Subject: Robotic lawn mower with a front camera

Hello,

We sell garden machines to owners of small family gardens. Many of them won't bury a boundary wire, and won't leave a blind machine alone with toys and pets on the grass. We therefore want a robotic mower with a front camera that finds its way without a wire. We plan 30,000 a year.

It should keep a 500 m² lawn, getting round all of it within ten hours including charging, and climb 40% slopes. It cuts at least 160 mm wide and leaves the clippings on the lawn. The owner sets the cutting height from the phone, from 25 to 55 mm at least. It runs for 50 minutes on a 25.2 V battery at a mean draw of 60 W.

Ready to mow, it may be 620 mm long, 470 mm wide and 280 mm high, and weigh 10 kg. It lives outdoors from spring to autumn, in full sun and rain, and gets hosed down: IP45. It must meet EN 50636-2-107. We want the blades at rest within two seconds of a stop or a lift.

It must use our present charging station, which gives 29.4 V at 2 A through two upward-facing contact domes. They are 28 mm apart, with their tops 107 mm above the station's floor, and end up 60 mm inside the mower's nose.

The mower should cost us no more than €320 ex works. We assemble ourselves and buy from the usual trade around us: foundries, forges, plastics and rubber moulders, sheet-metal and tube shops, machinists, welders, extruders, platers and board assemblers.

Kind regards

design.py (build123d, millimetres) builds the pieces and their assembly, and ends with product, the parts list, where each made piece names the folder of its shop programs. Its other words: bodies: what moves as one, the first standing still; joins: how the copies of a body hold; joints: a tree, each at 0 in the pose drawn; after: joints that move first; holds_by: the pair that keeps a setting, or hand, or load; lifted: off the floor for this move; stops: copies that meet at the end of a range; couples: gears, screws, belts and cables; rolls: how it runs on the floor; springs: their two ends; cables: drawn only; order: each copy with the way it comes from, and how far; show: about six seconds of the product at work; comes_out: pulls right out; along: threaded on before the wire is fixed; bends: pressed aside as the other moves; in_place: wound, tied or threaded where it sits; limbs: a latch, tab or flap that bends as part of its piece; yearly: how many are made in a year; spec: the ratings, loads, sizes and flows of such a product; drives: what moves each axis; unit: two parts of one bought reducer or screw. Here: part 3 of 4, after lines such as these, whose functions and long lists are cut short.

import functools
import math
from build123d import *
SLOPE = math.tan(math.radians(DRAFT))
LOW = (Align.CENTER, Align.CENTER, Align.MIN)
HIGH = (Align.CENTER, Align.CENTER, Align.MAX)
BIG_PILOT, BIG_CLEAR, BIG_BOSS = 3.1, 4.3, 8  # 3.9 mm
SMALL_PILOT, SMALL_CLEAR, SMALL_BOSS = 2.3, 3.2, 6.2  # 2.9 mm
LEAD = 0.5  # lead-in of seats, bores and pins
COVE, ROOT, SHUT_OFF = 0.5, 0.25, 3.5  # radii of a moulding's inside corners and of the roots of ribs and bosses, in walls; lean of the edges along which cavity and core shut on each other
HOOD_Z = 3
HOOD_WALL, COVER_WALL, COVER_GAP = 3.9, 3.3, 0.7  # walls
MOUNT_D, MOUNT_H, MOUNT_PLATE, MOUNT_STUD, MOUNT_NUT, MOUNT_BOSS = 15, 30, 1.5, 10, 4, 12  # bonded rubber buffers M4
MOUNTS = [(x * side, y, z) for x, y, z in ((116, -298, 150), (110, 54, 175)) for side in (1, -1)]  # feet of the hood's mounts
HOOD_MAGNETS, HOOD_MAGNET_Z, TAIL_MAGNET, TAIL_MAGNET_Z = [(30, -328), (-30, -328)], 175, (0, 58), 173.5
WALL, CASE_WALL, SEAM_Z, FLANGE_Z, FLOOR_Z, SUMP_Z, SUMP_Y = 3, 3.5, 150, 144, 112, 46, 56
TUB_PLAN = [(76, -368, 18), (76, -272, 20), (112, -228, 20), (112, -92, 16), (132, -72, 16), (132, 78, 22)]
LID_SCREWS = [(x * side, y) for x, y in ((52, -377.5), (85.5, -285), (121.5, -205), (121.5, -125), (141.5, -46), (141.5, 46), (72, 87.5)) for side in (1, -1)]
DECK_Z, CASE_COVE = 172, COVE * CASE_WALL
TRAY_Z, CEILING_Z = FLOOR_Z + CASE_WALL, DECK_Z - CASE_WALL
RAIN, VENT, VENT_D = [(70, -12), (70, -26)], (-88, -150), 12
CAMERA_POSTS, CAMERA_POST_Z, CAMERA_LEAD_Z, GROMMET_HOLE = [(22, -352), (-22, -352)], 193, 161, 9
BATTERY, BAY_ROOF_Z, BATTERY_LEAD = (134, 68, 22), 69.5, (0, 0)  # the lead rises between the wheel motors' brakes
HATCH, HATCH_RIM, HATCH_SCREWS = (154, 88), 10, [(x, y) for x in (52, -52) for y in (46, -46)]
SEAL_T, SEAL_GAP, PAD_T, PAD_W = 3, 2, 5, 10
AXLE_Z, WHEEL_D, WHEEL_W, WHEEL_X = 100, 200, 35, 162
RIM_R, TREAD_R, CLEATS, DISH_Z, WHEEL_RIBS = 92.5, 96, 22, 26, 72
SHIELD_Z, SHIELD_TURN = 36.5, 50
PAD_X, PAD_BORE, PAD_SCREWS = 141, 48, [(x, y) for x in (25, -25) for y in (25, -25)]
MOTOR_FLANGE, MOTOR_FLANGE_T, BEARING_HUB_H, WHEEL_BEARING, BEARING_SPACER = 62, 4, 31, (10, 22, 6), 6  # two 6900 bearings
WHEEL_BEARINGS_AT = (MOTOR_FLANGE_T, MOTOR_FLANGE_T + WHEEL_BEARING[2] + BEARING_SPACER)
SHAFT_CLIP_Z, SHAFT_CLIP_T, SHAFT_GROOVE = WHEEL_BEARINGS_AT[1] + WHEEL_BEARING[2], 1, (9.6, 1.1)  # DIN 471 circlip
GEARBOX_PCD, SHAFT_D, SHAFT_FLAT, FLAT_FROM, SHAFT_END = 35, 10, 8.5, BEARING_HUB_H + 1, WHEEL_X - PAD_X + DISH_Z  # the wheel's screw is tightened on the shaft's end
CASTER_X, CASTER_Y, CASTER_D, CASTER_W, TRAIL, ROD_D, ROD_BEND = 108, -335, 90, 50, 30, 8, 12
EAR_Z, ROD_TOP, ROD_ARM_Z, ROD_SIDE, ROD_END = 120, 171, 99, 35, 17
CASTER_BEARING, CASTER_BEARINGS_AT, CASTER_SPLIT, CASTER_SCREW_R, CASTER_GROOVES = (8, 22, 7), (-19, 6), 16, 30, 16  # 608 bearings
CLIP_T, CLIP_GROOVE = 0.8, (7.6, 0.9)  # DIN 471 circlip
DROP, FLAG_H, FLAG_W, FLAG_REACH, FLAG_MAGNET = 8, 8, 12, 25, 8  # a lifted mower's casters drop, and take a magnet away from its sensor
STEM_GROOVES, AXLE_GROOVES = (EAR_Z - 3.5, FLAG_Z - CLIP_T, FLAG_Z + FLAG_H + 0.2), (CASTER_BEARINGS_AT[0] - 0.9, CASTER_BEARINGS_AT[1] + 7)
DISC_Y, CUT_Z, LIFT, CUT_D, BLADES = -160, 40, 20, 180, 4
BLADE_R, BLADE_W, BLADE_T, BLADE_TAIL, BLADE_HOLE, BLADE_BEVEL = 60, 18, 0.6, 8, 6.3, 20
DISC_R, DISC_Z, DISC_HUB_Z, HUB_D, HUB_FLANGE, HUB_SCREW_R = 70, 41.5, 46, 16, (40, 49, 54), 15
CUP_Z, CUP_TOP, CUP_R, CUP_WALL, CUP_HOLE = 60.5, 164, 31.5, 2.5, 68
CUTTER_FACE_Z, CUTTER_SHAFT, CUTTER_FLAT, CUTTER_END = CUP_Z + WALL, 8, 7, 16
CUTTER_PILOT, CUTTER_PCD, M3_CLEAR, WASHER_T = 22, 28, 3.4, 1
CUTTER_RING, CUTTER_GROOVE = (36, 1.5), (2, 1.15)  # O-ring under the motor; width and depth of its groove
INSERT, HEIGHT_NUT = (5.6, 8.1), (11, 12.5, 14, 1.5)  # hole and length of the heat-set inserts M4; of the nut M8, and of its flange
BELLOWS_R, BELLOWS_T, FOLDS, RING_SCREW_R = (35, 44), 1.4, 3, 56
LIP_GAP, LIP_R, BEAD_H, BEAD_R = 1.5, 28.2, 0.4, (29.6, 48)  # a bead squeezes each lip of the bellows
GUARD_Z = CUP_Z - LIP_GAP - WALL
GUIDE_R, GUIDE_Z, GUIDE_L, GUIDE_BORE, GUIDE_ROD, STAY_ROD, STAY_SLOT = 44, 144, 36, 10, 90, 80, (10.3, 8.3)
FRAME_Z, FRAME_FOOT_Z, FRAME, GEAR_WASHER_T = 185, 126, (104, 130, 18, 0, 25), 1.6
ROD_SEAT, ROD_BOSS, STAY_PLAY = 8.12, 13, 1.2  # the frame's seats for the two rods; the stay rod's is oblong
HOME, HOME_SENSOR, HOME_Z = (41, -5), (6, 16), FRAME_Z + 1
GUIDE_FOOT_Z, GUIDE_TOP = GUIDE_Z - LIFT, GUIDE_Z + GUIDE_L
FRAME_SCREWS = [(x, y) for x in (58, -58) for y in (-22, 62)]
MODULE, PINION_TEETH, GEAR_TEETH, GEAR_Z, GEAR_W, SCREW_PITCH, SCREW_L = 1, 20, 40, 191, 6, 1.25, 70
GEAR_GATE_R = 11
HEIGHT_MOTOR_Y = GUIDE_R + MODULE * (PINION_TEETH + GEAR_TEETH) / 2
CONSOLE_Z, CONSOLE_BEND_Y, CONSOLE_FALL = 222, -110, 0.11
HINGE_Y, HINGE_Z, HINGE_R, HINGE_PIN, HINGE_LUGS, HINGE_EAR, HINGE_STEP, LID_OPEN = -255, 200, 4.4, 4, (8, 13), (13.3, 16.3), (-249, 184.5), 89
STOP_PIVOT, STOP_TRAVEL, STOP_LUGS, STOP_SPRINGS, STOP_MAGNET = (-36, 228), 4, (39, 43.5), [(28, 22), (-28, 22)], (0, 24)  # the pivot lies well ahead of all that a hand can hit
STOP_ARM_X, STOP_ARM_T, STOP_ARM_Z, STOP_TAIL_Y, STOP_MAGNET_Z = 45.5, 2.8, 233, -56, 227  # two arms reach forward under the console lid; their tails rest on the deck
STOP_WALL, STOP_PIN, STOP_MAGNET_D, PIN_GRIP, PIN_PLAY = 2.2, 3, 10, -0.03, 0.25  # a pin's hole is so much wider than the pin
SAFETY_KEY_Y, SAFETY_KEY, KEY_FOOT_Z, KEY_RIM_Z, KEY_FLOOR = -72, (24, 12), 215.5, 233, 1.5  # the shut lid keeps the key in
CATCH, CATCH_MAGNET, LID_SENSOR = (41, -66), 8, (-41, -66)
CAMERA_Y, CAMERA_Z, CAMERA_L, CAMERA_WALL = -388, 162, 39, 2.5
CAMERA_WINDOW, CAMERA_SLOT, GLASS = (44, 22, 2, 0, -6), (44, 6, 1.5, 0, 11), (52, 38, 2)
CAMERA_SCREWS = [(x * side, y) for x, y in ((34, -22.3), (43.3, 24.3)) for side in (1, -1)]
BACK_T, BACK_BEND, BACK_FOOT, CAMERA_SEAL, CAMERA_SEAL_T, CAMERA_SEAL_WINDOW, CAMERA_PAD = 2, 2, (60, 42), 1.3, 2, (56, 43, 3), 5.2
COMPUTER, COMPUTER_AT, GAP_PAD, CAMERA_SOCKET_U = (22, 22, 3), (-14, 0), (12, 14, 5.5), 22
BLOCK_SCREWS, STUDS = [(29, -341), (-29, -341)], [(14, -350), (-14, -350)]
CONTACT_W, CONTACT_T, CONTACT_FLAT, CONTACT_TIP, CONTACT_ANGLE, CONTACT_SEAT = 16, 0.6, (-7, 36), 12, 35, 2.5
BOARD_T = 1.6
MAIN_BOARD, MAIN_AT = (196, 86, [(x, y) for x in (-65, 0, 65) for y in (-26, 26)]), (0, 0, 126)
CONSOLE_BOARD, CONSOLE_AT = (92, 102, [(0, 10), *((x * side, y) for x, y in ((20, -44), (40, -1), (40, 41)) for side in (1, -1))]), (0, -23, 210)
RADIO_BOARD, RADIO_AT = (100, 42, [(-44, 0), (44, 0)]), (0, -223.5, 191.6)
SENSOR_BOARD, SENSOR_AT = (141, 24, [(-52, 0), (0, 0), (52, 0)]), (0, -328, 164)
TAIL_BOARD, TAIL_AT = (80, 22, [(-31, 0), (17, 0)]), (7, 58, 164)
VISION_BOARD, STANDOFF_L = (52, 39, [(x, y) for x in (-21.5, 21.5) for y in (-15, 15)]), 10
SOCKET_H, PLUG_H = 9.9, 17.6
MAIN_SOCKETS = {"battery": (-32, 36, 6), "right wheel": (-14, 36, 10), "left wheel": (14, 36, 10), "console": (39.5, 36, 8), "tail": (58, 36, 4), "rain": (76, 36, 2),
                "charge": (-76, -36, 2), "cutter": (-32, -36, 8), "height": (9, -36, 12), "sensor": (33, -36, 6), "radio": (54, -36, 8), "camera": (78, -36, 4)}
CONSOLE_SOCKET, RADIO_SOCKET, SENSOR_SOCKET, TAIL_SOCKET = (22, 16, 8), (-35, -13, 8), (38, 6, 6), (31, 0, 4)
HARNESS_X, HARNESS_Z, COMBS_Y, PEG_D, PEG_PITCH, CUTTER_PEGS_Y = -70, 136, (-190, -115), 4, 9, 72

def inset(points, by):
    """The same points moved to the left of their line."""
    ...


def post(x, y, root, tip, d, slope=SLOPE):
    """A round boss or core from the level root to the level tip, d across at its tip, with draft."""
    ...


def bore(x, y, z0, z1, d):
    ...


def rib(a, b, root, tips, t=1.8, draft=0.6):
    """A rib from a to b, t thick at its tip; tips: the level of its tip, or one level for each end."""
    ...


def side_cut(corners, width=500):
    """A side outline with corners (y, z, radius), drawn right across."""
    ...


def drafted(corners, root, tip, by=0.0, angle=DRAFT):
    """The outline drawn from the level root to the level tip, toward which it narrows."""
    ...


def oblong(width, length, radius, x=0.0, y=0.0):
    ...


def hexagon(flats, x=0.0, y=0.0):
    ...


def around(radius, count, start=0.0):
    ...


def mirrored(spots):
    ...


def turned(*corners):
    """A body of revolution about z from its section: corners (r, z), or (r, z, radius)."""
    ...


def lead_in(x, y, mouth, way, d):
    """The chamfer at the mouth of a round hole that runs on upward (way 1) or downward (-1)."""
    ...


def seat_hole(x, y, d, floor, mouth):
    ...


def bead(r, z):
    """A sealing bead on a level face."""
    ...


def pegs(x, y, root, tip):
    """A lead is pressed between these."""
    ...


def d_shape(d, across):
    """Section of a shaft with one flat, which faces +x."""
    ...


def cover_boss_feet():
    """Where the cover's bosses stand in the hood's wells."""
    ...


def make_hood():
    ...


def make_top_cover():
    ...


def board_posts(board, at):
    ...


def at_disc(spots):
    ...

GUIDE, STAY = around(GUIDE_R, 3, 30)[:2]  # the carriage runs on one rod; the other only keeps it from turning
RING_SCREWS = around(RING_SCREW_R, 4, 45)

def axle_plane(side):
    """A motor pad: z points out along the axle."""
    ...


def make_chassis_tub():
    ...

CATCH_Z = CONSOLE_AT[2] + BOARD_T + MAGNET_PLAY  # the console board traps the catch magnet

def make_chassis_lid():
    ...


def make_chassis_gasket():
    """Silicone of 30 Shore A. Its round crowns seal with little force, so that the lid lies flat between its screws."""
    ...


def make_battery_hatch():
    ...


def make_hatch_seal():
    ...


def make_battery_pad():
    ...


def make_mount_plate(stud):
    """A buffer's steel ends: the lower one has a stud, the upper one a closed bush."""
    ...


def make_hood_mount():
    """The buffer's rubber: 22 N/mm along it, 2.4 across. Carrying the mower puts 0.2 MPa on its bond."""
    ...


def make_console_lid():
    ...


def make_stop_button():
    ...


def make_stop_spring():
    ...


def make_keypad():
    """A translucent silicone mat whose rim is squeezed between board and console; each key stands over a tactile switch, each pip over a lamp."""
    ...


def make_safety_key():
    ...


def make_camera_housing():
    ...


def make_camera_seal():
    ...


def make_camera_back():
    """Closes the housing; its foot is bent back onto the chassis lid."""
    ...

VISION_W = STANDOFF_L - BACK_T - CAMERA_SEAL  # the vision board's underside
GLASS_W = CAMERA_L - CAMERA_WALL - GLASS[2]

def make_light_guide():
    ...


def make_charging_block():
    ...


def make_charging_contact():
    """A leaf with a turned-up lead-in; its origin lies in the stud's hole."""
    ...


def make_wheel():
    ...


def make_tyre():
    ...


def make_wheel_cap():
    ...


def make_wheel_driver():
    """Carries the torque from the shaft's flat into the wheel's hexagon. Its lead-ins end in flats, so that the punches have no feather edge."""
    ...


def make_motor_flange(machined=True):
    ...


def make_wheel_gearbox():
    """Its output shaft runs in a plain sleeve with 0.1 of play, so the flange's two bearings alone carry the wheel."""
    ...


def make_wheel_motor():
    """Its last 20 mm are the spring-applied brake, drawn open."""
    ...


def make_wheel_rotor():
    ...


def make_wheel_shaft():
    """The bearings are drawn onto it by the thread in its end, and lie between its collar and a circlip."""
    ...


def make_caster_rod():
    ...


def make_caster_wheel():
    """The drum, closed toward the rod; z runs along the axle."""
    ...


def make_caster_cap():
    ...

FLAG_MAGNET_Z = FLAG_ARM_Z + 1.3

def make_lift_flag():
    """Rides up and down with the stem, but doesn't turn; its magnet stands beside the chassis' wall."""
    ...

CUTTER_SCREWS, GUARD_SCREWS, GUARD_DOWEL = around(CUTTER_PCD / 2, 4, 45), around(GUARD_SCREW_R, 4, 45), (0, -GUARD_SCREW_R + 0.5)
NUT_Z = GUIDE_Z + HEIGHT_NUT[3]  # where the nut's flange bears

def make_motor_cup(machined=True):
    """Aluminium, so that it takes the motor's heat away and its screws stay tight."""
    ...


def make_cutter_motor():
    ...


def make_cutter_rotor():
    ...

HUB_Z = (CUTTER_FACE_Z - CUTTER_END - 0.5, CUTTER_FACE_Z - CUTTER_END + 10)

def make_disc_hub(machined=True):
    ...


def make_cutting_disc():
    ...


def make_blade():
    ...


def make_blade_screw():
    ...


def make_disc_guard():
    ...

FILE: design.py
def bellows_line():
    """The middle of the bellows' wall, from the lip under the cup to the lip under the tub."""
    low, high, (inner, outer) = CUP_Z - BELLOWS_T / 2, FLOOR_Z - BELLOWS_T / 2, BELLOWS_R
    pitch = (high - 6 - low) / FOLDS
    folds = [(outer if k % 2 else inner, low + k * pitch / 2) for k in range(2 * FOLDS + 1)]
    return [(LIP_R, low), *folds, (inner + 5, high), (RING_SCREW_R - 5.5, high)]


def make_bellows():
    line = bellows_line()
    with BuildPart() as bellows:
        add(turned(*inset(line, BELLOWS_T / 2), *inset(line, -BELLOWS_T / 2)[::-1]))
    return bellows.part


def make_bellows_ring():
    with BuildPart() as clamp:
        with BuildSketch():
            Circle(RING_SCREW_R - 2)
            with Locations(*RING_SCREWS):
                Circle(6)
            Circle(BELLOWS_R[1] + 1.6, mode=Mode.SUBTRACT)
        extrude(amount=-WALL)
        r = BEAD_R[1]
        add([bead(r, 0), turned((r - 1.25, -WALL), (r - 1.1, -WALL - 7), (r + 1.1, -WALL - 7), (r + 1.25, -WALL)), *(bore(x, y, 0, LIP_GAP, 9) for x, y in RING_SCREWS)])
        add([bore(x, y, -WALL, LIP_GAP, BIG_CLEAR) for x, y in RING_SCREWS], mode=Mode.SUBTRACT)
    return clamp.part

# ---- Height drive (about the disc's axis)
def make_height_frame():
    top, tower, (sensor_d, _) = FRAME_Z + WALL, GUIDE_TOP + LIFT, HOME_SENSOR
    guide_end, stay_end = TRAY_Z + GUIDE_ROD, TRAY_Z + STAY_ROD
    rooms = [drafted(oblong(*FRAME), FRAME_FOOT_Z, FRAME_Z, -1.5), post(*GUIDE, FRAME_Z, tower, 17)]
    slot = oblong(ROD_SEAT + STAY_PLAY, ROD_SEAT, ROD_SEAT / 2 - 0.2, *STAY)  # it points at the guide rod, so the distance of the two rods is free
    with BuildPart() as frame:
        add(drafted(oblong(*FRAME), FRAME_FOOT_Z, top, 1))
        fillet(frame.edges().group_by(Axis.Z)[-1], 2.5)
        for x, y in FRAME_SCREWS:
            add(drafted(oblong(16, 14, 4, x - math.copysign(2, x), y), FRAME_FOOT_Z, FRAME_FOOT_Z + WALL, angle=0))
        add([post(*GUIDE, top - 1, tower + 2.5, 21.6), post(*HOME, top - 1, top + 8, sensor_d + 4.4), post(*GUIDE, tower + 2, guide_end + 2.5, ROD_BOSS)])
        add(drafted(oblong(ROD_BOSS + STAY_PLAY, ROD_BOSS, ROD_BOSS / 2 - 0.1, *STAY), top - 1, stay_end + 2.5, 0.2))
        add([rib((STAY[0] + 2, STAY[1] - 5), (GUIDE[0] - 8, GUIDE[1] - 5), top - 1, top + 7), *pegs(MAIN_SOCKETS["cutter"][0], CUTTER_PEGS_Y, top - 1, top + 14)])
        add([room.fillet(radius, room.edges().group_by(Axis.Z)[-1]) for room, radius in zip(rooms, (COVE * WALL, 0.8))], mode=Mode.SUBTRACT)
        holes = [bore(x, y, FRAME_FOOT_Z, FRAME_FOOT_Z + WALL, BIG_CLEAR) for x, y in FRAME_SCREWS] + [seat_hole(*GUIDE, ROD_SEAT, guide_end + 0.2, tower)]
        holes += [drafted(slot, stay_end + 0.2, FRAME_Z, angle=-0.55) + drafted(slot, FRAME_Z, FRAME_Z + 2 * LEAD, LEAD + 0.1, 35)]
        holes += [bore(0, y, FRAME_Z, top, d) for y, d in ((0, 26), (GUIDE_R, 8.25), (HEIGHT_MOTOR_Y, 12.1))] + [bore(x, HEIGHT_MOTOR_Y + y, FRAME_Z, top, 2.7) for x, y in around(8.5, 4, 45)]
        holes += [lead_in(0, HEIGHT_MOTOR_Y, FRAME_Z, 1, 12.1), seat_hole(*HOME, sensor_d, HOME_Z, top + 8)]
        add(holes, mode=Mode.SUBTRACT)
    return frame.part


def gear_outline(teeth, backlash=0.15):
    pitch, pressure = MODULE * teeth / 2, math.radians(20)
    base, root, tip = pitch * math.cos(pressure), pitch - 1.25 * MODULE, pitch + MODULE
    involute = lambda angle: math.tan(angle) - angle
    half = lambda r: (math.pi * MODULE / 2 - backlash) / (2 * pitch) + involute(pressure) - involute(math.acos(min(base / r, 1)))
    at = lambda r, angle: (r * math.cos(angle), r * math.sin(angle))
    radii = (root, pitch, tip)
    with BuildSketch(mode=Mode.PRIVATE) as gear:
        with BuildLine():
            for k in range(teeth):
                a = 2 * math.pi * k / teeth
                rising, falling = [at(r, a - half(r)) for r in radii], [at(r, a + half(r)) for r in radii[::-1]]
                ThreePointArc(*rising)
                Line(rising[-1], falling[0])
                ThreePointArc(*falling)
                Line(falling[-1], at(root, a + 2 * math.pi / teeth - half(root)))
        make_face()
    return gear.sketch


def make_height_gear():
    with BuildPart() as gear:
        extrude(gear_outline(GEAR_TEETH), amount=GEAR_W)
        add(turned((10, 3), (16.2, 3), (16.4, GEAR_W), (9.8, GEAR_W)), mode=Mode.SUBTRACT)
        tip = MODULE * (GEAR_TEETH / 2 + 1)
        add(turned((16.4, GEAR_W), (tip + 0.5, GEAR_W), (tip + 0.5, GEAR_W + 1.8), (16.5, GEAR_W + 1.8)))  # this rim keeps the pinion on its shaft
        thrust = FRAME_Z + WALL + GEAR_WASHER_T - GEAR_Z
        add([bore(0, 0, thrust, 0, 13), post(0, GEAR_GATE_R, 0, thrust, 3, 5 * SLOPE)])  # the hub bears on the washer; the pip beside it takes the gate, and runs in the air
        add([drafted(hexagon(13.15), 3, GEAR_W, angle=0), post(0, 0, 3, -WALL, 8.1)], mode=Mode.SUBTRACT)
        add(turned((6.7, 0), (7.7, 0), (7.6, 0.5), (6.8, 0.5)), mode=Mode.SUBTRACT)
    return gear.part


def make_height_pinion():
    with BuildPart() as pinion:
        extrude(gear_outline(PINION_TEETH), amount=GEAR_W - 0.4)
        add(turned((4.4, 3), (6.7, 3), (6.8, GEAR_W), (4.3, GEAR_W)), mode=Mode.SUBTRACT)
        add(bore(0, 0, -2, 0, 8))
        extrude(Pos(0, 0, -2) * d_shape(3.96, 3.46), amount=GEAR_W + 2, mode=Mode.SUBTRACT)
    return pinion.part


SCREW_HEAD, SCREW_THREAD, SCREW_GROOVE = (13, 5), 56, (7, FRAME_Z - GEAR_Z - 3 - 1.1, 1)


def make_height_screw():
    """M8, self-locking; its hexagon sits in the gear, a DIN 6799 clip under the frame holds it down."""
    d, at, width = SCREW_GROOVE
    with BuildPart() as screw:
        add(turned((0, 0), (4, 0), (4, at + width), (d / 2, at + width), (d / 2, at), (4, at), (4, -SCREW_L), (0, -SCREW_L)))
        add(drafted(hexagon(SCREW_HEAD[0]), 0, SCREW_HEAD[1], angle=0))
    return screw.part


def make_height_motor():
    with BuildPart() as motor:
        add(turned((2.05, 2), (6, 2), (6, 0), (11, 0, 0.4), (11, -21.5), (10.6, -21.5), (10.6, -22), (11, -22), (11, -53), (10, -53), (10, -61, 1), (0, -61), (0, -4), (2.05, -4)))
        add([bore(x, y, -4.5, 0, 2.5) for x, y in around(8.5, 4, 45)], mode=Mode.SUBTRACT)
    return motor.part


def make_height_shaft():
    with BuildPart() as shaft:
        add(turned((0, -4), (2, -4), (2, 11.6), (1.6, 12), (0, 12)))
        with Locations((3.5, 0, 4)):
            Box(4, 4, 10, align=LOW, mode=Mode.SUBTRACT)
    return shaft.part


# ---- Boards, bare
def bare_board(width, length, holes):
    with BuildPart() as board:
        with BuildSketch():
            RectangleRounded(width, length, 2)
            with Locations(*holes):
                Circle(SMALL_CLEAR / 2, mode=Mode.SUBTRACT)
        extrude(amount=BOARD_T)
    return board.part


def make_main_board():
    return bare_board(*MAIN_BOARD)


def make_console_board():
    return bare_board(*CONSOLE_BOARD)


def make_radio_board():
    return bare_board(*RADIO_BOARD)


def make_sensor_board():
    return bare_board(*SENSOR_BOARD)


def make_tail_board():
    return bare_board(*TAIL_BOARD)


def make_vision_board():
    return bare_board(*VISION_BOARD)


# ---- Standard parts and bought units
def pan_screw(d, length, head, high, point=0.0):
    """A pan head with a cross recess; point: the length of a thread-forming tip."""
    tip = [(0.4 * d if not point else 0.1 * d, -length), (d / 2, (point or 0.12 * d) - length)]
    with BuildPart() as screw:
        add(turned((0, -length), *tip, (d / 2, 0), (head / 2, 0), (head / 2, 0.55 * high), (0.32 * head, high), (0, high)))
        with Locations((0, 0, high)):
            for angle in (0, 90):
                Box(0.5 * head, 0.12 * head, high, rotation=(0, 0, angle), mode=Mode.SUBTRACT)
    return screw.part


def make_tapping_screw(d, length):
    return pan_screw(d, length, round(1.9 * d, 1), round(0.83 * d, 1), 0.8 * d)


def make_pan_screw(length):
    return pan_screw(3, length, 5.6, 2.4)


def make_socket_screw(d, length, button=False):
    """ISO 4762, or ISO 7380 with a button head."""
    head, high, key = ({3: (5.7, 1.65, 2), 4: (7.6, 2.2, 2.5)} if button else {2.5: (4.5, 2.5, 2), 3: (5.5, 3, 2.5), 5: (8.5, 5, 4)})[d]
    crown = [(head / 2, 0.15 * high), (0.42 * head, 0.55 * high), (0.22 * head, high)] if button else [(head / 2, 0.9 * high), (0.45 * head, high)]
    with BuildPart() as screw:
        add(turned((0, -length), (0.38 * d, -length), (d / 2, 0.12 * d - length), (d / 2, 0), (head / 2, 0), *crown, (0, high)))
        add(drafted(hexagon(key), high, 0.45 * high, angle=0), mode=Mode.SUBTRACT)
    return screw.part


def make_nut(d, flats, high):
    with BuildPart() as nut:
        add(drafted(hexagon(flats), 0, high, angle=0))
        Hole(d / 2)
    return nut.part


def make_ring(inner, outer, high, z=0.0):
    """Washers, sleeves and the inner rings of bearings."""
    with BuildPart() as part:
        add(turned((inner / 2, z), (outer / 2, z), (outer / 2, z + high), (inner / 2, z + high)))
    return part.part


def make_insert(d, hole, length):
    """A heat-set insert with a plain mouth. Its knurl stands 0.3 proud and melts into the wall"""
    with BuildPart() as insert:
        add(turned((d / 2 + 0.1, 0), (hole / 2, 0), (hole / 2, length), (d / 2, length), (d / 2, 1), (d / 2 + 0.1, 1)))
    return insert.part


def make_height_nut():
    """Its knurl stands proud and cuts into the cup"""
    d, length, flange, thick = HEIGHT_NUT
    with BuildPart() as nut:
        add(turned((4.4, -thick), (flange / 2, -thick), (flange / 2, 0), (d / 2, 0), (d / 2, length - LEAD), (d / 2 - LEAD, length), (4, length), (4, 0.4 - thick)))
    return nut.part


def make_standoff():
    """Blind, so that no water passes it. Its hexagon head sinks flush into the sheet"""
    with BuildPart() as standoff:
        add(turned((0, 0), (2.1, 0), (2.1, STANDOFF_L), (1.5, STANDOFF_L), (1.5, STANDOFF_L - 4), (0, STANDOFF_L - 4)))
    return standoff.part


def make_bearing_outer(inner, outer, width):
    a, b = inner / 2, outer / 2
    with BuildPart() as race:
        add(turned((a, 0.3), (b - 1.6, 0.3), (b - 1.6, 0), (b, 0, 0.3), (b, width, 0.3), (b - 1.6, width), (b - 1.6, width - 0.3), (a, width - 0.3)))
    return race.part


def make_pin(d, length, lead=0.1):
    with BuildPart() as pin:
        Cylinder(d / 2, length, align=LOW)
        chamfer(pin.edges().filter_by(GeomType.CIRCLE), lead * d)
    return pin.part


def make_o_ring(inner, cord):
    with BuildPart() as seal:
        Torus((inner + cord) / 2, cord / 2)
    return seal.part


def make_lip_seal():
    r, h, w = SHAFT_D / 2, (WHEEL_BEARING[1] - SHAFT_D) / 2, 7
    case = [(0.93, 0), (1, 0.1), (1, 0.9), (0.93, 1), (0.76, 1), (0.72, 0.95), (0.72, 0.28)]
    lip = [(0.3, 0.28), (0.25, 0.42), (0.3, 0.56), (0.4, 0.62), (0.4, 0.72), (0.36, 0.88), (0.3, 0.95), (0.23, 0.95), (0, 0.72), (0.205, 0.28), (0.22, 0)]
    with BuildPart() as seal:
        add(turned(*[(r + a * h, b * w) for a, b in case], *[(r + a * w, b * w) for a, b in lip]))
    return seal.part


def make_sealing_washer():
    """A steel ring with a nitrile lip that stands proud until it is tightened."""
    with BuildPart() as washer:
        add(turned((1.4, 0.3), (1.7, -0.1), (2, -0.1), (2.2, 0), (2.85, 0), (2.85, WASHER_T), (2.2, WASHER_T), (2, WASHER_T + 0.1), (1.7, WASHER_T + 0.1), (1.4, WASHER_T - 0.3)))
    return washer.part


def make_flanged_bush():
    with BuildPart() as bush:
        add(turned((4, -9), (4.55, -9), (5, -8.2), (5, 0), (7.5, 0), (7.5, 1, 0.2), (4.3, 1), (4, 0.7)))
    return bush.part


def make_circlip(groove, thick, back, lugs, gap):
    """DIN 471; back: its width opposite the gap; lugs: their height."""
    r = groove / 2
    with BuildPart() as clip:
        with BuildSketch():
            with Locations((0, 0.2 * back)):
                Circle(r + 0.8 * back)
            with Locations((0, -0.6 * r)):
                Rectangle(gap + 3.3 * back, r + lugs, align=(Align.CENTER, Align.MAX))
            Circle(r + lugs, mode=Mode.INTERSECT)
            Circle(r, mode=Mode.SUBTRACT)
            Rectangle(gap, 10, align=(Align.CENTER, Align.MAX), mode=Mode.SUBTRACT)
            with Locations(*mirrored([(gap / 2 + 0.8 * back, -r - 0.42 * lugs)])):
                Circle(0.4 * back, mode=Mode.SUBTRACT)
        extrude(amount=thick)
    return clip.part


def make_e_clip():
    with BuildPart() as clip:
        with BuildSketch():
            Circle(7)
            Circle(3.5, mode=Mode.SUBTRACT)
            Rectangle(8, 5.8, align=(Align.MIN, Align.CENTER), mode=Mode.SUBTRACT)
            with PolarLocations(3.6, 2, 125, 220):
                Circle(1.5, mode=Mode.SUBTRACT)
        extrude(amount=0.9)
    return clip.part


def make_grommet(panel):
    """Slit along one side, so that it goes round a lead whose plugs are on. The slit is pressed shut in the hole"""
    r = GROMMET_HOLE / 2 + 0.28
    with BuildPart() as grommet:
        add(turned((2.5, 1.5), (r + 1.2, 1.5, 0.6), (r + 1.2, 0), (r, 0), (r, -panel), (r + 0.6, -panel), (r - 0.3, -panel - 1.5), (2.5, -panel - 1.5)))
    return grommet.part


def make_vent():
    r = VENT_D / 2
    with BuildPart() as vent:
        add(turned((0, 4), (8, 4, 1.5), (8, 0), (r, 0), (r, -CASE_WALL), (r + 0.4, -CASE_WALL), (r - 0.4, -7), (r - 1, -7), (r - 1, 2), (0, 2)))
    return vent.part


LUG_T, LUG_L, LUG_BARREL = 0.75, 10, 3.3


def make_ring_lug():
    with BuildPart() as terminal:
        with BuildSketch():
            Circle(2.85)
            Rectangle(5, 2.8, align=(Align.MIN, Align.CENTER))
            Circle(1.6, mode=Mode.SUBTRACT)
        extrude(amount=LUG_T)
        with BuildSketch(Plane((4.2, 0, LUG_BARREL / 2 + 0.05), z_dir=(1, 0, 0))):
            Circle(LUG_BARREL / 2)
            Circle(1, mode=Mode.SUBTRACT)
        extrude(amount=LUG_L - 4.2)
    return terminal.part


def make_socket(ways):
    with BuildPart() as socket:
        Box(1.5 * ways + 3.65, 7.4, SOCKET_H, align=LOW)
        with Locations((0, 4.2, 7)):
            Box(1.4, 1.4, 1.6)  # catch
        with Locations((0, 0, 2.9)):
            Box(1.5 * ways - 0.2, 5.8, 8, align=LOW, mode=Mode.SUBTRACT)
    return socket.part


def make_plug(ways):
    with BuildPart() as plug:
        with Locations((0, 0, SOCKET_H)):
            Box(1.5 * ways + 0.85, 6.8, PLUG_H - SOCKET_H, align=LOW)
            Box(1.5 * ways - 0.2, 5.8, 6.9, align=HIGH)
        latch = [(3, 14), (5.1, 14), (5.1, 6.15), (4.3, 6.15), (4.3, 5.6), (5.3, 4.4), (6.1, 4.4), (6.1, 15.5), (3, 15.5)]
        add(side_cut([(y, z, 0) for y, z in latch], 3))
    return plug.part


GH_SOCKET, GH_NOSE, GH_PLUG, GH_PITCH = (8.25, 4.25, 4.05), (6.25, 3, 3.05), (6.25, 4.15, 2.65), 1.25  # JST GH, 4-way, side entry


def make_camera_socket():
    with BuildPart() as socket:
        Box(*GH_SOCKET, align=LOW)
        with Locations((0, 0, GH_SOCKET[2])):
            Box(*GH_NOSE, align=HIGH, mode=Mode.SUBTRACT)
        with Locations((0, 2, 2.3)):
            Box(2.6, 2, 1.4, mode=Mode.SUBTRACT)  # window for the latch
    return socket.part


def make_camera_plug():
    """7.5 across its corners, so it passes the holes of both grommets."""
    with BuildPart() as plug:
        with Locations((0, 0, GH_SOCKET[2])):
            Box(*GH_PLUG, align=LOW)
            Box(*GH_NOSE, align=HIGH)
        add(side_cut([(1.4, 1.7, 0), (2, 2.6, 0), (2, 2.95, 0), (1.4, 2.95, 0)], 2.2))
    return plug.part


def make_block(width, length, high):
    with BuildPart() as block:
        Box(width, length, high, align=LOW)
    return block.part


def make_battery():
    """Seven cells in two end frames, under their protection board with its socket."""
    (width, length, high), socket = BATTERY, make_socket(6)
    with BuildPart() as pack:
        with Locations((0, 0, 9.3)):
            with GridLocations(19, 0, 7, 1):
                Cylinder(9.3, length - 3, rotation=(90, 0, 0))
        with GridLocations(0, length - 5, 1, 2):
            Box(width, 5, high, align=LOW)
        with Locations((0, 0, high - 0.4)):
            Box(width - 10, length - 10, 2.6, align=HIGH)
        fillet(pack.edges().filter_by(Axis.Z).filter_by(lambda e: abs(e.center().Y) > length / 2 - 0.1), 2.5)
        with Locations((*BATTERY_LEAD, high - 0.4)):
            add(socket)
    return pack.part


def make_glass():
    with BuildPart() as glass:
        with BuildSketch():
            RectangleRounded(*GLASS[:2], 2)
        extrude(amount=GLASS[2])
    return glass.part


def make_camera_module():
    with BuildPart() as module:
        Box(17, 17, 8, align=LOW)
        add(turned((0, 8), (7, 8), (7, 13), (6, 13), (6, 19), (7, 19), (7, 24.5), (5.5, 24.5), (4.5, 23.2), (0, 24)))  # M12 x 0.5 lens
    return module.part


def make_antenna():
    """Two patches on the can of their filter and amplifier."""
    with BuildPart() as patch:
        for side, z in ((29, 0), (30, 4), (25, 8)):
            with BuildSketch(Plane.XY.offset(z)):
                RectangleRounded(side, side, 3)
            extrude(amount=4)
    return patch.part


# ---- Places
SIDES = (1, -1)  # left, right
UP, OVER, AXLE = Location(), Rot(180, 0, 0), Rot(0, 90, 0)
HOOD = Pos(0, 0, HOOD_Z)
DISC = Pos(0, DISC_Y, 0)
CAMERA = Plane((0, CAMERA_Y, CAMERA_Z), x_dir=(1, 0, 0), z_dir=(0, -1, 0)).location
PADS = [axle_plane(side).location for side in SIDES]
AXLES = [pad * Rot(0, 0, SHIELD_TURN) for pad in PADS]
WHEELS = [axle * Pos(0, 0, WHEEL_X - PAD_X) for axle in AXLES]
STEMS = [Pos(side * CASTER_X, CASTER_Y, 0) for side in SIDES]
FLAGS = [stem * Rot(0, 0, 90 - 90 * side) for stem, side in zip(STEMS, SIDES)]
DRUMS = [stem * Pos(0, TRAIL, CASTER_D / 2) * AXLE for stem in STEMS]
PIVOTS = [DISC * Rot(0, 0, 360 * k / BLADES) * Pos(BLADE_R, 0, CUT_Z) for k in range(BLADES)]
PINION = DISC * Pos(0, HEIGHT_MOTOR_Y, 0) * Rot(0, 0, 180 / PINION_TEETH)
HATCH_Z, RING_Z, BACK_W, CONTACT_Z = SUMP_Z - SEAL_GAP, FLOOR_Z - LIP_GAP, -CAMERA_SEAL - BACK_T, FLOOR_Z - WALL - CONTACT_SEAT - CONTACT_T
CONTACT_LUG_Z = TRAY_Z + WASHER_T + 2.4  # one nut seals the stud, the lug lies between it and a second
BATTERY_SOCKET = Pos(*BATTERY_LEAD, BAY_ROOF_Z - 0.4)
RADIO = Pos(*RADIO_AT) * Rot(0, 180, 0)
CAMERA_SOCKET = CAMERA * Plane((CAMERA_SOCKET_U, CAMERA_LEAD_Z - CAMERA_Z, VISION_W - GH_SOCKET[1] / 2), x_dir=(0, 1, 0), z_dir=(-1, 0, 0)).location
# Each socket: where it stands, and its ways
SOCKETS = {**{name: (Pos(*MAIN_AT) * Pos(x, y, BOARD_T), ways) for name, (x, y, ways) in MAIN_SOCKETS.items()},
           "on console": (Pos(*CONSOLE_AT) * Pos(*CONSOLE_SOCKET[:2]) * OVER, CONSOLE_SOCKET[2]),
           "on radio": (RADIO * Pos(*RADIO_SOCKET[:2], BOARD_T), RADIO_SOCKET[2]),
           "on sensor": (Pos(*SENSOR_AT) * Pos(*SENSOR_SOCKET[:2]) * OVER, SENSOR_SOCKET[2]),
           "on tail": (Pos(*TAIL_AT) * Pos(*TAIL_SOCKET[:2]) * OVER, TAIL_SOCKET[2])}
WAYS = (2, 4, 6, 8, 10, 12)


def sockets(ways):
    return [name for name, (_, count) in SOCKETS.items() if count == ways]


def spots(points, z, turn=UP):
    return [Pos(x, y, z) * turn for x, y, *_ in points]


if __name__ == "__main__":
    big, long, small = make_tapping_screw(3.9, 13), make_tapping_screw(3.9, 16), make_tapping_screw(2.9, 9.5)
    hub_screw, disc_screw, guard_screw, cutter_screw = (make_socket_screw(*size, button=True) for size in ((4, 10), (4, 8), (3, 10), (3, 8)))
    cap_screw, motor_screw, axle_screw = (make_socket_screw(*size) for size in ((3, 10), (2.5, 6), (5, 10)))
    stud, electrode, short_screw, nut, insert = make_pan_screw(20), make_pan_screw(10), make_pan_screw(5), make_nut(3, 5.5, 2.4), make_insert(4, *INSERT)
    small_washer, mount_washer = make_ring(3.2, 7, 0.5), make_ring(4.3, 9, 0.8)
    bush, ring_lug, standoff, flag, spacer = make_flanged_bush(), make_ring_lug(), make_standoff(), make_lift_flag(), make_ring(SHAFT_D + 0.2, 13, BEARING_SPACER)
    circlip, shaft_clip = make_circlip(CLIP_GROOVE[0], CLIP_T, 1.5, 3.2, 1.8), make_circlip(SHAFT_GROOVE[0], SHAFT_CLIP_T, 1.8, 3.3, 2.4)
    magnet, wide_magnet, tall_magnet = make_pin(6, 3, 0.03), make_pin(STOP_MAGNET_D, 3, 0.02), make_pin(CATCH_MAGNET, CATCH_MAGNET, 0.025)
    mount_foot, mount_head = make_mount_plate(True), make_mount_plate(False)
    gearbox, motor, rotor, shaft, flange, o_ring, lip_seal = make_wheel_gearbox(), make_wheel_motor(), make_wheel_rotor(), make_wheel_shaft(), make_motor_flange(), make_o_ring(50, 2), make_lip_seal()
    wheel_inner, wheel_outer = make_ring(SHAFT_D, 13.8, WHEEL_BEARING[2]), make_bearing_outer(13.8, *WHEEL_BEARING[1:])
    caster_inner, caster_outer = make_ring(ROD_D, 12.5, CASTER_BEARING[2]), make_bearing_outer(12.5, *CASTER_BEARING[1:])
    wheel, tyre, wheel_cap, driver, wheel_washer = make_wheel(), make_tyre(), make_wheel_cap(), make_wheel_driver(), make_ring(5.3, 15, 1)
    rod, drum, drum_cap, thrust_washer = make_caster_rod(), make_caster_wheel(), make_caster_cap(), make_ring(8.4, 16, GEAR_WASHER_T)
    blade, blade_screw, mount, spring, contact, short_pin = make_blade(), make_blade_screw(), make_hood_mount(), make_stop_spring(), make_charging_contact(), make_pin(STOP_PIN, 10)
    sealing_washer = make_sealing_washer()
    socket, plug = ({ways: make(ways) for ways in WAYS} for make in (make_socket, make_plug))
    assembly = Compound(children=[
        UP * make_chassis_tub(),  # Chassis tub-1
        UP * make_chassis_lid(),  # Chassis lid-1
        Pos(0, 0, FLANGE_Z + WALL) * make_chassis_gasket(),  # Chassis gasket-1
        *[place * long for place in spots(LID_SCREWS, SEAM_Z + WALL)],  # Lid screw
        Pos(*VENT, DECK_Z) * make_vent(),  # Vent-1
        HOOD * make_hood(),  # Hood-1
        HOOD * make_top_cover(),  # Top cover-1
        *[HOOD * Pos(x, y, z - HOOD_WALL) * OVER * long for x, y, z in cover_boss_feet()],  # Cover screw
        *[HOOD * place * magnet for place in spots(HOOD_MAGNETS, HOOD_MAGNET_Z)],  # Hood magnet
        HOOD * Pos(*TAIL_MAGNET, TAIL_MAGNET_Z) * wide_magnet,  # Tail magnet-1
        *[HOOD * Pos(*foot) * OVER * insert for foot in MOUNTS],  # Mount insert
        *[HOOD * Pos(*foot) * mount_foot for foot in MOUNTS],  # Mount foot
        *[HOOD * Pos(*foot) * mount for foot in MOUNTS],  # Hood mount
        *[HOOD * Pos(*foot) * mount_head for foot in MOUNTS],  # Mount head
        *[HOOD * Pos(x, y, z + MOUNT_H + HOOD_WALL) * mount_washer for x, y, z in MOUNTS],  # Mount washer
        *[HOOD * Pos(x, y, z + MOUNT_H + HOOD_WALL + 0.8) * disc_screw for x, y, z in MOUNTS],  # Mount screw
        Pos(0, 0, BAY_ROOF_Z - BATTERY[2]) * make_battery(),  # Battery-1
        BATTERY_SOCKET * plug[6],  # Battery plug-1
        Pos(0, 0, HATCH_Z) * make_battery_hatch(),  # Battery hatch-1
        Pos(0, 0, HATCH_Z) * make_hatch_seal(),  # Hatch seal-1
        Pos(0, 0, HATCH_Z) * make_battery_pad(),  # Battery pad-1
        *[place * long for place in spots(HATCH_SCREWS, HATCH_Z - WALL, OVER)],  # Hatch screw
        *[pad * gearbox for pad in PADS],  # Wheel gearbox
        *[pad * motor for pad in PADS],  # Wheel motor
        *[pad * rotor for pad in PADS],  # Wheel rotor
        *[axle * shaft for axle in AXLES],  # Wheel shaft
        *[pad * flange for pad in PADS],  # Motor flange
        *[pad * place * sealing_washer for pad in PADS for place in spots(around(GEARBOX_PCD / 2, 4), MOTOR_FLANGE_T)],  # Gearbox screw seal
        *[pad * place * cap_screw for pad in PADS for place in spots(around(GEARBOX_PCD / 2, 4), MOTOR_FLANGE_T + WASHER_T)],  # Gearbox screw
        *[pad * place * big for pad in PADS for place in spots(PAD_SCREWS, MOTOR_FLANGE_T)],  # Flange screw
        *[pad * Pos(0, 0, 0.75) * o_ring for pad in PADS],  # Flange O-ring
        *[pad * Pos(0, 0, z) * wheel_outer for pad in PADS for z in WHEEL_BEARINGS_AT],  # Wheel bearing outer ring
        *[pad * Pos(0, 0, z) * wheel_inner for pad in PADS for z in WHEEL_BEARINGS_AT],  # Wheel bearing inner ring
        *[pad * Pos(0, 0, WHEEL_BEARINGS_AT[1] - BEARING_SPACER) * spacer for pad in PADS],  # Bearing spacer
        *[pad * Pos(0, 0, SHAFT_CLIP_Z) * shaft_clip for pad in PADS],  # Shaft circlip
        *[pad * Pos(0, 0, BEARING_HUB_H) * OVER * lip_seal for pad in PADS],  # Shaft seal
        *[axle * Pos(0, 0, FLAT_FROM) * driver for axle in AXLES],  # Wheel driver
        *[place * wheel for place in WHEELS],  # Wheel
        *[place * tyre for place in WHEELS],  # Tyre
        *[place * Pos(0, 0, DISH_Z) * wheel_washer for place in WHEELS],  # Wheel washer
        *[place * Pos(0, 0, DISH_Z + 1) * axle_screw for place in WHEELS],  # Wheel screw
        *[place * wheel_cap for place in WHEELS],  # Wheel cap
        *[stem * place * bush for stem in STEMS for place in (Pos(0, 0, SEAM_Z), Pos(0, 0, EAR_Z) * OVER)],  # Caster bush
        *[stem * rod for stem in STEMS],  # Caster rod
        *[stem * Pos(0, 0, EAR_Z - 2.6) * thrust_washer for stem in STEMS],  # Thrust washer
        *[stem * Pos(0, 0, z) * circlip for stem in STEMS for z in (STEM_GROOVES[0] + 0.1, *STEM_GROOVES[1:])],  # Stem circlip
        *[place * flag for place in FLAGS],  # Lift flag
        *[place * Pos(-FLAG_REACH, 0, FLAG_MAGNET_Z) * tall_magnet for place in FLAGS],  # Lift magnet
        *[place * Pos(0, 0, z) * circlip for place in DRUMS for z in (AXLE_GROOVES[0] + 0.1, AXLE_GROOVES[1])],  # Axle circlip
        *[place * Pos(0, 0, z) * caster_inner for place in DRUMS for z in CASTER_BEARINGS_AT],  # Caster bearing inner ring
        *[place * Pos(0, 0, z) * caster_outer for place in DRUMS for z in CASTER_BEARINGS_AT],  # Caster bearing outer ring
        *[place * drum for place in DRUMS],  # Caster wheel
        *[place * drum_cap for place in DRUMS],  # Caster cap
        *[place * hole * small for place in DRUMS for hole in spots(around(CASTER_SCREW_R, 3), CASTER_SPLIT - 2)],  # Caster screw
        DISC * make_motor_cup(),  # Motor cup-1
        DISC * Pos(0, GUIDE_R, NUT_Z) * make_height_nut(),  # Height nut-1
        *[DISC * Pos(*GUIDE) * place * bush for place in (Pos(0, 0, GUIDE_Z + 1) * OVER, Pos(0, 0, GUIDE_TOP - 1))],  # Guide bush
        DISC * Pos(*HOME, CUP_TOP - 3) * magnet,  # Home magnet-1
        DISC * Pos(0, 0, CUTTER_FACE_Z - CUTTER_GROOVE[1] / 2) * make_o_ring(*CUTTER_RING),  # Motor O-ring-1
        DISC * Pos(0, 0, CUTTER_FACE_Z) * make_cutter_motor(),  # Cutter motor-1
        DISC * Pos(0, 0, CUTTER_FACE_Z) * make_cutter_rotor(),  # Cutter rotor-1
        DISC * make_disc_guard(),  # Disc guard-1
        *[DISC * place * cutter_screw for place in spots(CUTTER_SCREWS, CUP_Z, OVER)],  # Cutter motor screw
        *[DISC * place * small_washer for place in spots(GUARD_SCREWS, GUARD_Z, OVER)],  # Guard washer
        *[DISC * place * guard_screw for place in spots(GUARD_SCREWS, GUARD_Z - 0.5, OVER)],  # Guard screw
        DISC * make_bellows(),  # Bellows-1
        DISC * Pos(0, 0, RING_Z) * make_bellows_ring(),  # Bellows ring-1
        *[DISC * place * big for place in spots(RING_SCREWS, RING_Z - WALL, OVER)],  # Ring screw
        DISC * make_disc_hub(),  # Disc hub-1
        DISC * Pos(0, 0, HUB_Z[0] - 1) * make_ring(4.3, 12, 1),  # Hub washer-1
        DISC * Pos(0, 0, HUB_Z[0] - 1) * OVER * hub_screw,  # Hub screw-1
        DISC * make_cutting_disc(),  # Cutting disc-1
        *[DISC * place * disc_screw for place in spots(around(HUB_SCREW_R, 3), DISC_HUB_Z, OVER)],  # Disc screw
        *[pivot * blade for pivot in PIVOTS],  # Blade

        *[pivot * OVER * blade_screw for pivot in PIVOTS],  # Blade screw
        *[DISC * place * insert for place in spots(around(BLADE_R, BLADES), DISC_Z)],  # Blade insert
        DISC * Pos(*GUIDE, TRAY_Z) * make_pin(8, GUIDE_ROD),  # Guide rod-1
        DISC * Pos(*STAY, TRAY_Z) * make_pin(8, STAY_ROD),  # Stay rod-1
        DISC * make_height_frame(),  # Height frame-1
        DISC * Pos(*HOME, HOME_Z) * make_pin(*HOME_SENSOR, 0.05),  # Home sensor-1
        DISC * Pos(0, GUIDE_R, FRAME_Z + WALL) * thrust_washer,  # Gear washer-1
        *[DISC * place * big for place in spots(FRAME_SCREWS, FRAME_FOOT_Z + WALL)],  # Frame screw
        DISC * Pos(0, HEIGHT_MOTOR_Y, FRAME_Z) * make_height_motor(),  # Height motor-1
        PINION * Pos(0, 0, FRAME_Z) * make_height_shaft(),  # Height motor shaft-1
        *[DISC * Pos(0, HEIGHT_MOTOR_Y) * place * motor_screw for place in spots(around(8.5, 4, 45), FRAME_Z + WALL)],  # Height motor screw
        PINION * Pos(0, 0, GEAR_Z) * make_height_pinion(),  # Height pinion-1
        DISC * Pos(0, GUIDE_R, GEAR_Z) * make_height_gear(),  # Height gear-1
        DISC * Pos(0, GUIDE_R, GEAR_Z + 3) * make_height_screw(),  # Height screw-1
        DISC * Pos(0, GUIDE_R, GEAR_Z + 3 + SCREW_GROOVE[1]) * make_e_clip(),  # Height screw clip-1
        UP * make_console_lid(),  # Console lid-1
        Pos(-16, HINGE_Y, HINGE_Z) * AXLE * make_pin(HINGE_PIN, 32),  # Lid pin-1
        Pos(*CATCH, CATCH_Z) * tall_magnet,  # Catch magnet-1
        *[place * magnet for place in spots([CATCH, LID_SENSOR], CONSOLE_Z + 0.5)],  # Lid magnet
        UP * make_stop_button(),  # Stop button-1
        *[Pos(side * (STOP_ARM_X - 3.5) - 5, *STOP_PIVOT) * AXLE * short_pin for side in SIDES],  # Stop pin
        *[place * spring for place in spots(STOP_SPRINGS, CONSOLE_Z)],  # Stop spring
        Pos(*STOP_MAGNET, STOP_MAGNET_Z) * wide_magnet,  # Stop magnet-1
        UP * make_keypad(),  # Keypad-1
        UP * make_safety_key(),  # Safety key-1
        Pos(0, SAFETY_KEY_Y, KEY_FOOT_Z + KEY_FLOOR) * magnet,  # Key magnet-1
        *[place * sealing_washer for place in spots(RAIN, DECK_Z)],  # Electrode seal
        *[place * electrode for place in spots(RAIN, DECK_Z + WASHER_T)],  # Rain electrode
        *[place * ring_lug for place in spots(RAIN, CEILING_Z, OVER)],  # Rain lug
        *[place * small_washer for place in spots(RAIN, CEILING_Z - LUG_T, OVER)],  # Rain wave washer
        *[place * nut for place in spots(RAIN, CEILING_Z - LUG_T - 0.5, OVER)],  # Rain nut
        CAMERA * make_camera_housing(),  # Camera housing-1
        CAMERA * Pos(0, 0, GLASS_W) * make_glass(),  # Camera glass-1
        CAMERA * Pos(*CAMERA_SLOT[3:], GLASS_W) * make_light_guide(),  # Light guide-1
        CAMERA * Pos(0, 0, -CAMERA_SEAL) * make_camera_seal(),  # Camera seal-1
        CAMERA * Pos(0, 0, -CAMERA_SEAL) * make_camera_back(),  # Camera back-1
        *[CAMERA * place * small for place in spots(CAMERA_SCREWS, BACK_W, OVER)],  # Camera screw
        *[CAMERA * place * standoff for place in spots(VISION_BOARD[2], BACK_W)],  # Standoff
        CAMERA * Pos(0, 0, VISION_W) * make_vision_board(),  # Vision board-1
        *[CAMERA * place * short_screw for place in spots(VISION_BOARD[2], VISION_W + BOARD_T)],  # Vision board screw
        CAMERA * Pos(*CAMERA_WINDOW[3:], VISION_W + BOARD_T) * make_camera_module(),  # Camera module-1
        CAMERA * Pos(*COMPUTER_AT, VISION_W) * OVER * make_block(*COMPUTER),  # Vision computer-1
        CAMERA * Pos(*COMPUTER_AT, -CAMERA_SEAL) * make_block(*GAP_PAD),  # Gap pad-1
        CAMERA_SOCKET * make_camera_socket(),  # Camera socket-1
        CAMERA_SOCKET * make_camera_plug(),  # Camera plug-1
        CAMERA * Pos(0, CAMERA_LEAD_Z - CAMERA_Z, -CAMERA_SEAL) * make_grommet(BACK_T),  # Camera grommet-1
        Pos(0, TUB_PLAN[0][1] + 0.6, CAMERA_LEAD_Z) * Rot(87, 0, 0) * make_grommet(CASE_WALL),  # Lid grommet-1
        *[place * big for place in spots(CAMERA_POSTS, CAMERA_POST_Z + BACK_T)],  # Camera foot screw
        UP * make_charging_block(),  # Charging block-1
        *[place * big for place in spots(BLOCK_SCREWS, FLOOR_Z - WALL, OVER)],  # Block screw
        *[place * contact for place in spots(STUDS, CONTACT_Z, Rot(0, 0, -90))],  # Charging contact
        *[place * small_washer for place in spots(STUDS, CONTACT_Z, OVER)],  # Contact wave washer
        *[place * stud for place in spots(STUDS, CONTACT_Z - 0.5, OVER)],  # Contact stud
        *[place * sealing_washer for place in spots(STUDS, TRAY_Z)],  # Stud seal
        *[place * nut for place in spots(STUDS, TRAY_Z + WASHER_T)],  # Stud nut
        *[place * ring_lug for place in spots(STUDS, CONTACT_LUG_Z, Rot(0, 0, 90))],  # Contact lug
        *[place * nut for place in spots(STUDS, CONTACT_LUG_Z + LUG_T)],  # Contact nut
        Pos(*MAIN_AT) * make_main_board(),  # Main board-1
        *[place * small for place in spots(board_posts(MAIN_BOARD, MAIN_AT), MAIN_AT[2] + BOARD_T)],  # Main board screw
        Pos(*CONSOLE_AT) * make_console_board(),  # Console board-1
        *[place * small for place in spots(board_posts(CONSOLE_BOARD, CONSOLE_AT), CONSOLE_AT[2], OVER)],  # Console board screw
        RADIO * make_radio_board(),  # Radio board-1
        *[place * small for place in spots(board_posts(RADIO_BOARD, RADIO_AT), RADIO_AT[2] - BOARD_T, OVER)],  # Radio board screw
        Pos(*RADIO_AT) * make_antenna(),  # Satellite antenna-1
        Pos(*SENSOR_AT) * make_sensor_board(),  # Sensor board-1
        *[place * small for place in spots(board_posts(SENSOR_BOARD, SENSOR_AT), SENSOR_AT[2], OVER)],  # Sensor board screw
        Pos(*TAIL_AT) * make_tail_board(),  # Tail board-1
        *[place * small for place in spots(board_posts(TAIL_BOARD, TAIL_AT), TAIL_AT[2], OVER)],  # Tail board screw
        *[SOCKETS[name][0] * socket[2] for name in sockets(2)],  # Socket 2-way
        *[SOCKETS[name][0] * socket[4] for name in sockets(4)],  # Socket 4-way
        *[SOCKETS[name][0] * socket[6] for name in sockets(6)],  # Socket 6-way
        *[SOCKETS[name][0] * socket[8] for name in sockets(8)],  # Socket 8-way
        *[SOCKETS[name][0] * socket[10] for name in sockets(10)],  # Socket 10-way
        *[SOCKETS[name][0] * socket[12] for name in sockets(12)],  # Socket 12-way
        *[SOCKETS[name][0] * plug[2] for name in sockets(2)],  # Plug 2-way
        *[SOCKETS[name][0] * plug[4] for name in sockets(4)],  # Plug 4-way
        *[SOCKETS[name][0] * plug[6] for name in sockets(6)],  # Plug 6-way
        *[SOCKETS[name][0] * plug[8] for name in sockets(8)],  # Plug 8-way
        *[SOCKETS[name][0] * plug[10] for name in sockets(10)],  # Plug 10-way
        *[SOCKETS[name][0] * plug[12] for name in sockets(12)],  # Plug 12-way
    ])


# ---- The product
def each(name, last, first=1):
    return [f"{name}-{k}" for k in range(first, last + 1)]


def share(name, count, k):
    """The copies that belong to the k-th of several like groups."""
    return each(name, count * k, count * (k - 1) + 1)


def nth(k, *names):
    return [f"{name}-{k}" for name in names]


def mated(kind, *names):
    return [f"{kind} {SOCKETS[name][1]}-way-{sockets(SOCKETS[name][1]).index(name) + 1}" for name in names]


def made(material, finish, *names):
    return {name: {"folder": name.lower().replace(" ", "_"), "material": material, "finish": finish} for name in names}


def bought(what, *names, **words):
    return {name: {"bought": what, **words} for name in names}


def tapped(d, pitch, places, mouth, end):
    return [{"male": False, "d": d, "pitch": pitch, "from": [x, y, mouth], "to": [x, y, end]} for x, y in places]


def put(copies, way, travel=30):
    return {"put": [copies] if isinstance(copies, str) else copies, "from": way, "travel": travel}


def group(name, first, *steps):
    return {"group": name, "steps": [{"put": [first] if isinstance(first, str) else first}, *steps]}


def hinge(name, on, at, axis, **words):
    return {"name": name, "type": "hinge", "on": on, "moves": name, "at": list(at), "axis": axis, **words}


def plug_top(name, beyond=0.0):
    return tuple((SOCKETS[name][0] * Pos(0, 0, PLUG_H + beyond)).position)


def cable(d, finish, *corners, first="chassis"):
    """A lead along straight runs, with bends of 3.3 diameters' radius."""
    points, through = [Vector(c) for c in corners], []
    ways = [(b - a).normalized() for a, b in zip(points, points[1:])]
    through.append((points[0], ways[0]))
    for p, a, b in zip(points[1:], ways, ways[1:]):
        leg = 3.3 * d * math.tan(math.radians(a.get_angle(b) / 2))
        through += [(q, way) for q, way in ((p - a * leg, a), (p + b * leg, b)) if (q - through[-1][0]).dot(way) > 2]
    if (points[-1] - through[-1][0]).length < 2:
        through.pop()
    through.append((points[-1], ways[-1]))
    return {"d": d, "finish": finish, "through": [["chassis" if k else first, [round(v, 1) for v in p], [round(v, 3) for v in way]] for k, (p, way) in enumerate(through)]}


def into(name, x, y, rise):
    """The last corners of a lead that comes over from (x, y) and drops into its plug."""
    return (x, y, plug_top(name, rise)[2]), plug_top(name, rise), plug_top(name)


def rear_lead(name, d, level, *start):
    """From under the main board, round its rear edge."""
    x, y = plug_top(name)[0], MAIN_SOCKETS[name][1] + 6.6 * d
    return cable(d, "black rubber", *start, (x, y - AXLE_Z - 36 + level, level), (x, y, AXLE_Z + 36), *into(name, x, y, 3.3 * d))


ABOVE, BELOW, FRONT, REAR, LEFT, RIGHT = [0, 0, 1], [0, 0, -1], [0, -1, 0], [0, 1, 0], [1, 0, 0], [-1, 0, 0]
HANDS = [(1, "left", 1), (2, "right", -1)]
WHEEL_DRIVE = "brushless gear motor 24 V 20 W 5900 rpm with Hall sensors and spring-applied power-off brake 0.025 N m 24 V 4 W, planetary gearbox 32 mm 169:1 with sleeve bearing"
CUTTER_DRIVE = "brushless motor 42 mm 24 V 60 W 2850 rpm with Hall sensors and two sealed ball bearings"
HEIGHT_DRIVE = "DC gear motor 22 mm 24 V 3 W 190 rpm with Hall encoder"
MOUNT_NAME = "rubber buffer mount 15 x 30 M4, stud 10 mm and tapped hole, chloroprene 55 Shore A"
CASTER_BEARING_NAME = "sealed ball bearing 608-2RS, 8 x 22 x 7"
WHEEL_RACES = ("Wheel bearing outer ring", "Wheel bearing inner ring")
BLACK, DARK = "black plastic", "#2b2d30 plastic"
STAINLESS = {"material": "stainless steel 304", "finish": "stainless steel"}
MOTOR_LEAD_X, LUG_Z = PAD_X - 94, LUG_BARREL / 2 + 0.05  # a wheel motor's lead leaves its side, ahead of the brake
HOME_TOP, CAMERA_WIRES = at_disc([HOME])[0], (CAMERA_SOCKET * Pos(0, 0, GH_SOCKET[2] + GH_PLUG[2])).position

product = {
    "name": "Robotic lawn mower with front camera",
    "yearly": 30000,
    "pieces": {
        **made("HDPE", "#686d76 plastic", "Hood"),
        **made("ASA", "#f5bd0c plastic", "Top cover"),
        **made("ASA", "#d3202a plastic", "Stop button", "Safety key"),
        **made("PC", "#15171a plastic", "Console lid"),
        **made("PC", "clear", "Light guide"),
        **made("PP-GF30", DARK, "Chassis tub", "Chassis lid", "Battery hatch", "Height frame", "Bellows ring", "Charging block", "Disc guard"),
        **made("PP", BLACK, "Wheel", "Wheel cap", "Caster wheel", "Caster cap"),
        **made("PA6-GF30", BLACK, "Cutting disc"),
        **made("PA6", BLACK, "Lift flag"),
        **made("acetal (POM)", "white plastic", "Height gear"),
        **made("PA6", "white plastic", "Height pinion"),
        **made("TPE", "black rubber", "Tyre"),
        **made("rubber EPDM", "black rubber", "Bellows"),
        **made("silicone", "grey rubber", "Chassis gasket"),
        **made("silicone", "clear", "Keypad"),
        **made("foam", "dark grey foam", "Battery pad", "Hatch seal", "Camera seal"),  # closed-cell EPDM sponge
        **made("aluminium A380", "aluminium", "Motor flange", "Disc hub", "Motor cup"),
        **made("aluminium A380", "black paint", "Camera housing"),
        **made("aluminium 5052-H32", "aluminium", "Camera back"),
        **made("sintered steel", "zinc steel", "Wheel driver"),
        **made("stainless steel 304", "stainless steel", "Caster rod", "Stop spring"),
        **made("stainless steel 420", "stainless steel", "Blade"),
        **made("bolt steel 23MnB4", "zinc steel", "Blade screw"),
        **made("cold-heading steel C10C", "zinc steel", "Height screw"),
        **made("phosphor bronze", "nickel", "Charging contact"),
        **made("FR4", "green plastic", "Main board", "Console board", "Radio board", "Sensor board", "Tail board"),
        **made("FR4", BLACK, "Vision board"),
        **bought("lithium-ion pack 7S1P 18650, 25.2 V 2 Ah, with protection board, fuse, thermistor and 6-way socket", "Battery", material="lithium-ion cells", finish="blue plastic", grams=340),
        **bought(WHEEL_DRIVE, "Wheel gearbox", material="steel", finish="steel", grams=190, threads=tapped(3, 0.5, around(GEARBOX_PCD / 2, 4), 0, -6)),
        **bought(WHEEL_DRIVE, "Wheel motor", material="steel", finish="blackened steel", grams=270),
        **bought(WHEEL_DRIVE, "Wheel rotor", material="steel", finish="steel", grams=75),
        **bought(WHEEL_DRIVE, "Wheel shaft", material="steel", finish="steel", grams=50, threads=tapped(5, 0.8, [(0, 0)], SHAFT_END, SHAFT_END - 12)),
        **bought(CUTTER_DRIVE, "Cutter motor", material="steel", finish="blackened steel", grams=330, threads=tapped(3, 0.5, CUTTER_SCREWS, 0, 6)),
        **bought(CUTTER_DRIVE, "Cutter rotor", material="steel", finish="steel", grams=120, threads=tapped(4, 0.7, [(0, 0)], -CUTTER_END, 10 - CUTTER_END)),
        **bought(HEIGHT_DRIVE, "Height motor", material="steel", finish="steel", grams=85, threads=tapped(2.5, 0.45, around(8.5, 4, 45), 0, -4.5)),
        **bought(HEIGHT_DRIVE, "Height motor shaft", material="steel", finish="steel", grams=2),
        **bought("Hall-effect proximity switch, cylindrical 6 x 16, 3.3 V, with lead", "Home sensor", material="PBT", finish=BLACK, grams=2),
        **bought(MOUNT_NAME, "Mount foot", material="zinc steel", finish="zinc steel", grams=2.9, threads=[{"male": True, "d": 4, "pitch": 0.7, "from": [0, 0, 0], "to": [0, 0, -MOUNT_STUD]}]),
        **bought(MOUNT_NAME, "Hood mount", material="rubber CR", finish="black rubber", grams=6, flexible=True),
        **bought(MOUNT_NAME, "Mount head", material="zinc steel", finish="zinc steel", grams=2.3, threads=tapped(4, 0.7, [(0, 0)], MOUNT_H, MOUNT_H - MOUNT_NUT)),
        **bought("vision system-on-module 22 x 22, Cortex-A7 with 1 TOPS NPU, 256 MB RAM, 256 MB flash, CAN, 5 V 1.5 W", "Vision computer", material="FR4 under a steel can", finish="tin", grams=3),
        **bought("self-adhesive silicone thermal pad 12 x 14 x 5.5, 3 W/mK", "Gap pad", material="silicone", finish="blue rubber", grams=2.6),
        **bought("JST GH side-entry board socket SM04B-GHS-TB, 4-way, 1 A", "Camera socket", material="PA9T", finish="beige plastic", grams=0.2),
        **bought("JST GH keyed plug with latch GHR-04V-S, 4-way, 1 A", "Camera plug", material="PBT", finish="white plastic", grams=0.1),
        **bought("camera module, colour HDR global shutter, 3.3 V 0.5 W, M12 lens", "Camera module", material="glass and plastic", finish=BLACK, grams=12),
        **bought("toughened glass 52 x 38 x 2", "Camera glass", material="glass", finish="clear", grams=10),
        **bought("active multi-band GNSS stacked patch antenna 30 x 30 x 12, with SAW filter and 28 dB amplifier, 3.3 V 15 mA", "Satellite antenna", material="ceramic", finish="beige ceramic", grams=28),
        **bought("snap-in membrane vent for a 12 mm hole, IP67", "Vent", material="PA6", finish=BLACK, grams=1),
        **bought("split sealing grommet for a 9 mm hole, 5 mm cable, 2 mm panel", "Camera grommet", material="rubber EPDM", finish="black rubber", grams=0.4),
        **bought("split sealing grommet for a 9 mm hole, 5 mm cable, 3.5 mm panel", "Lid grommet", material="rubber EPDM", finish="black rubber", grams=0.4),
        **bought("crimp ring lug M3, bare, 0.5-1.5 mm2", "Rain lug", "Contact lug", material="copper, tinned", finish="tin", grams=0.4),
        **{f"Socket {n}-way": {"bought": f"Micro-Fit 3.0 vertical board socket, {n}-way, 5 A", "material": "LCP", "finish": BLACK, "grams": 0.25 * n} for n in WAYS},
        **{f"Plug {n}-way": {"bought": f"Micro-Fit 3.0 keyed plug with latch, {n}-way, 5 A", "material": "PA6", "finish": "white plastic", "grams": 0.25 * n} for n in WAYS},
        **bought("Micro-Fit 3.0 keyed plug with latch, 6-way, 5 A", "Battery plug", material="PA6", finish="white plastic", grams=1.5),
        **bought("rotary shaft seal 10 x 22 x 7, type A, nbr", "Shaft seal", material="rubber", finish="black rubber", grams=4.6),
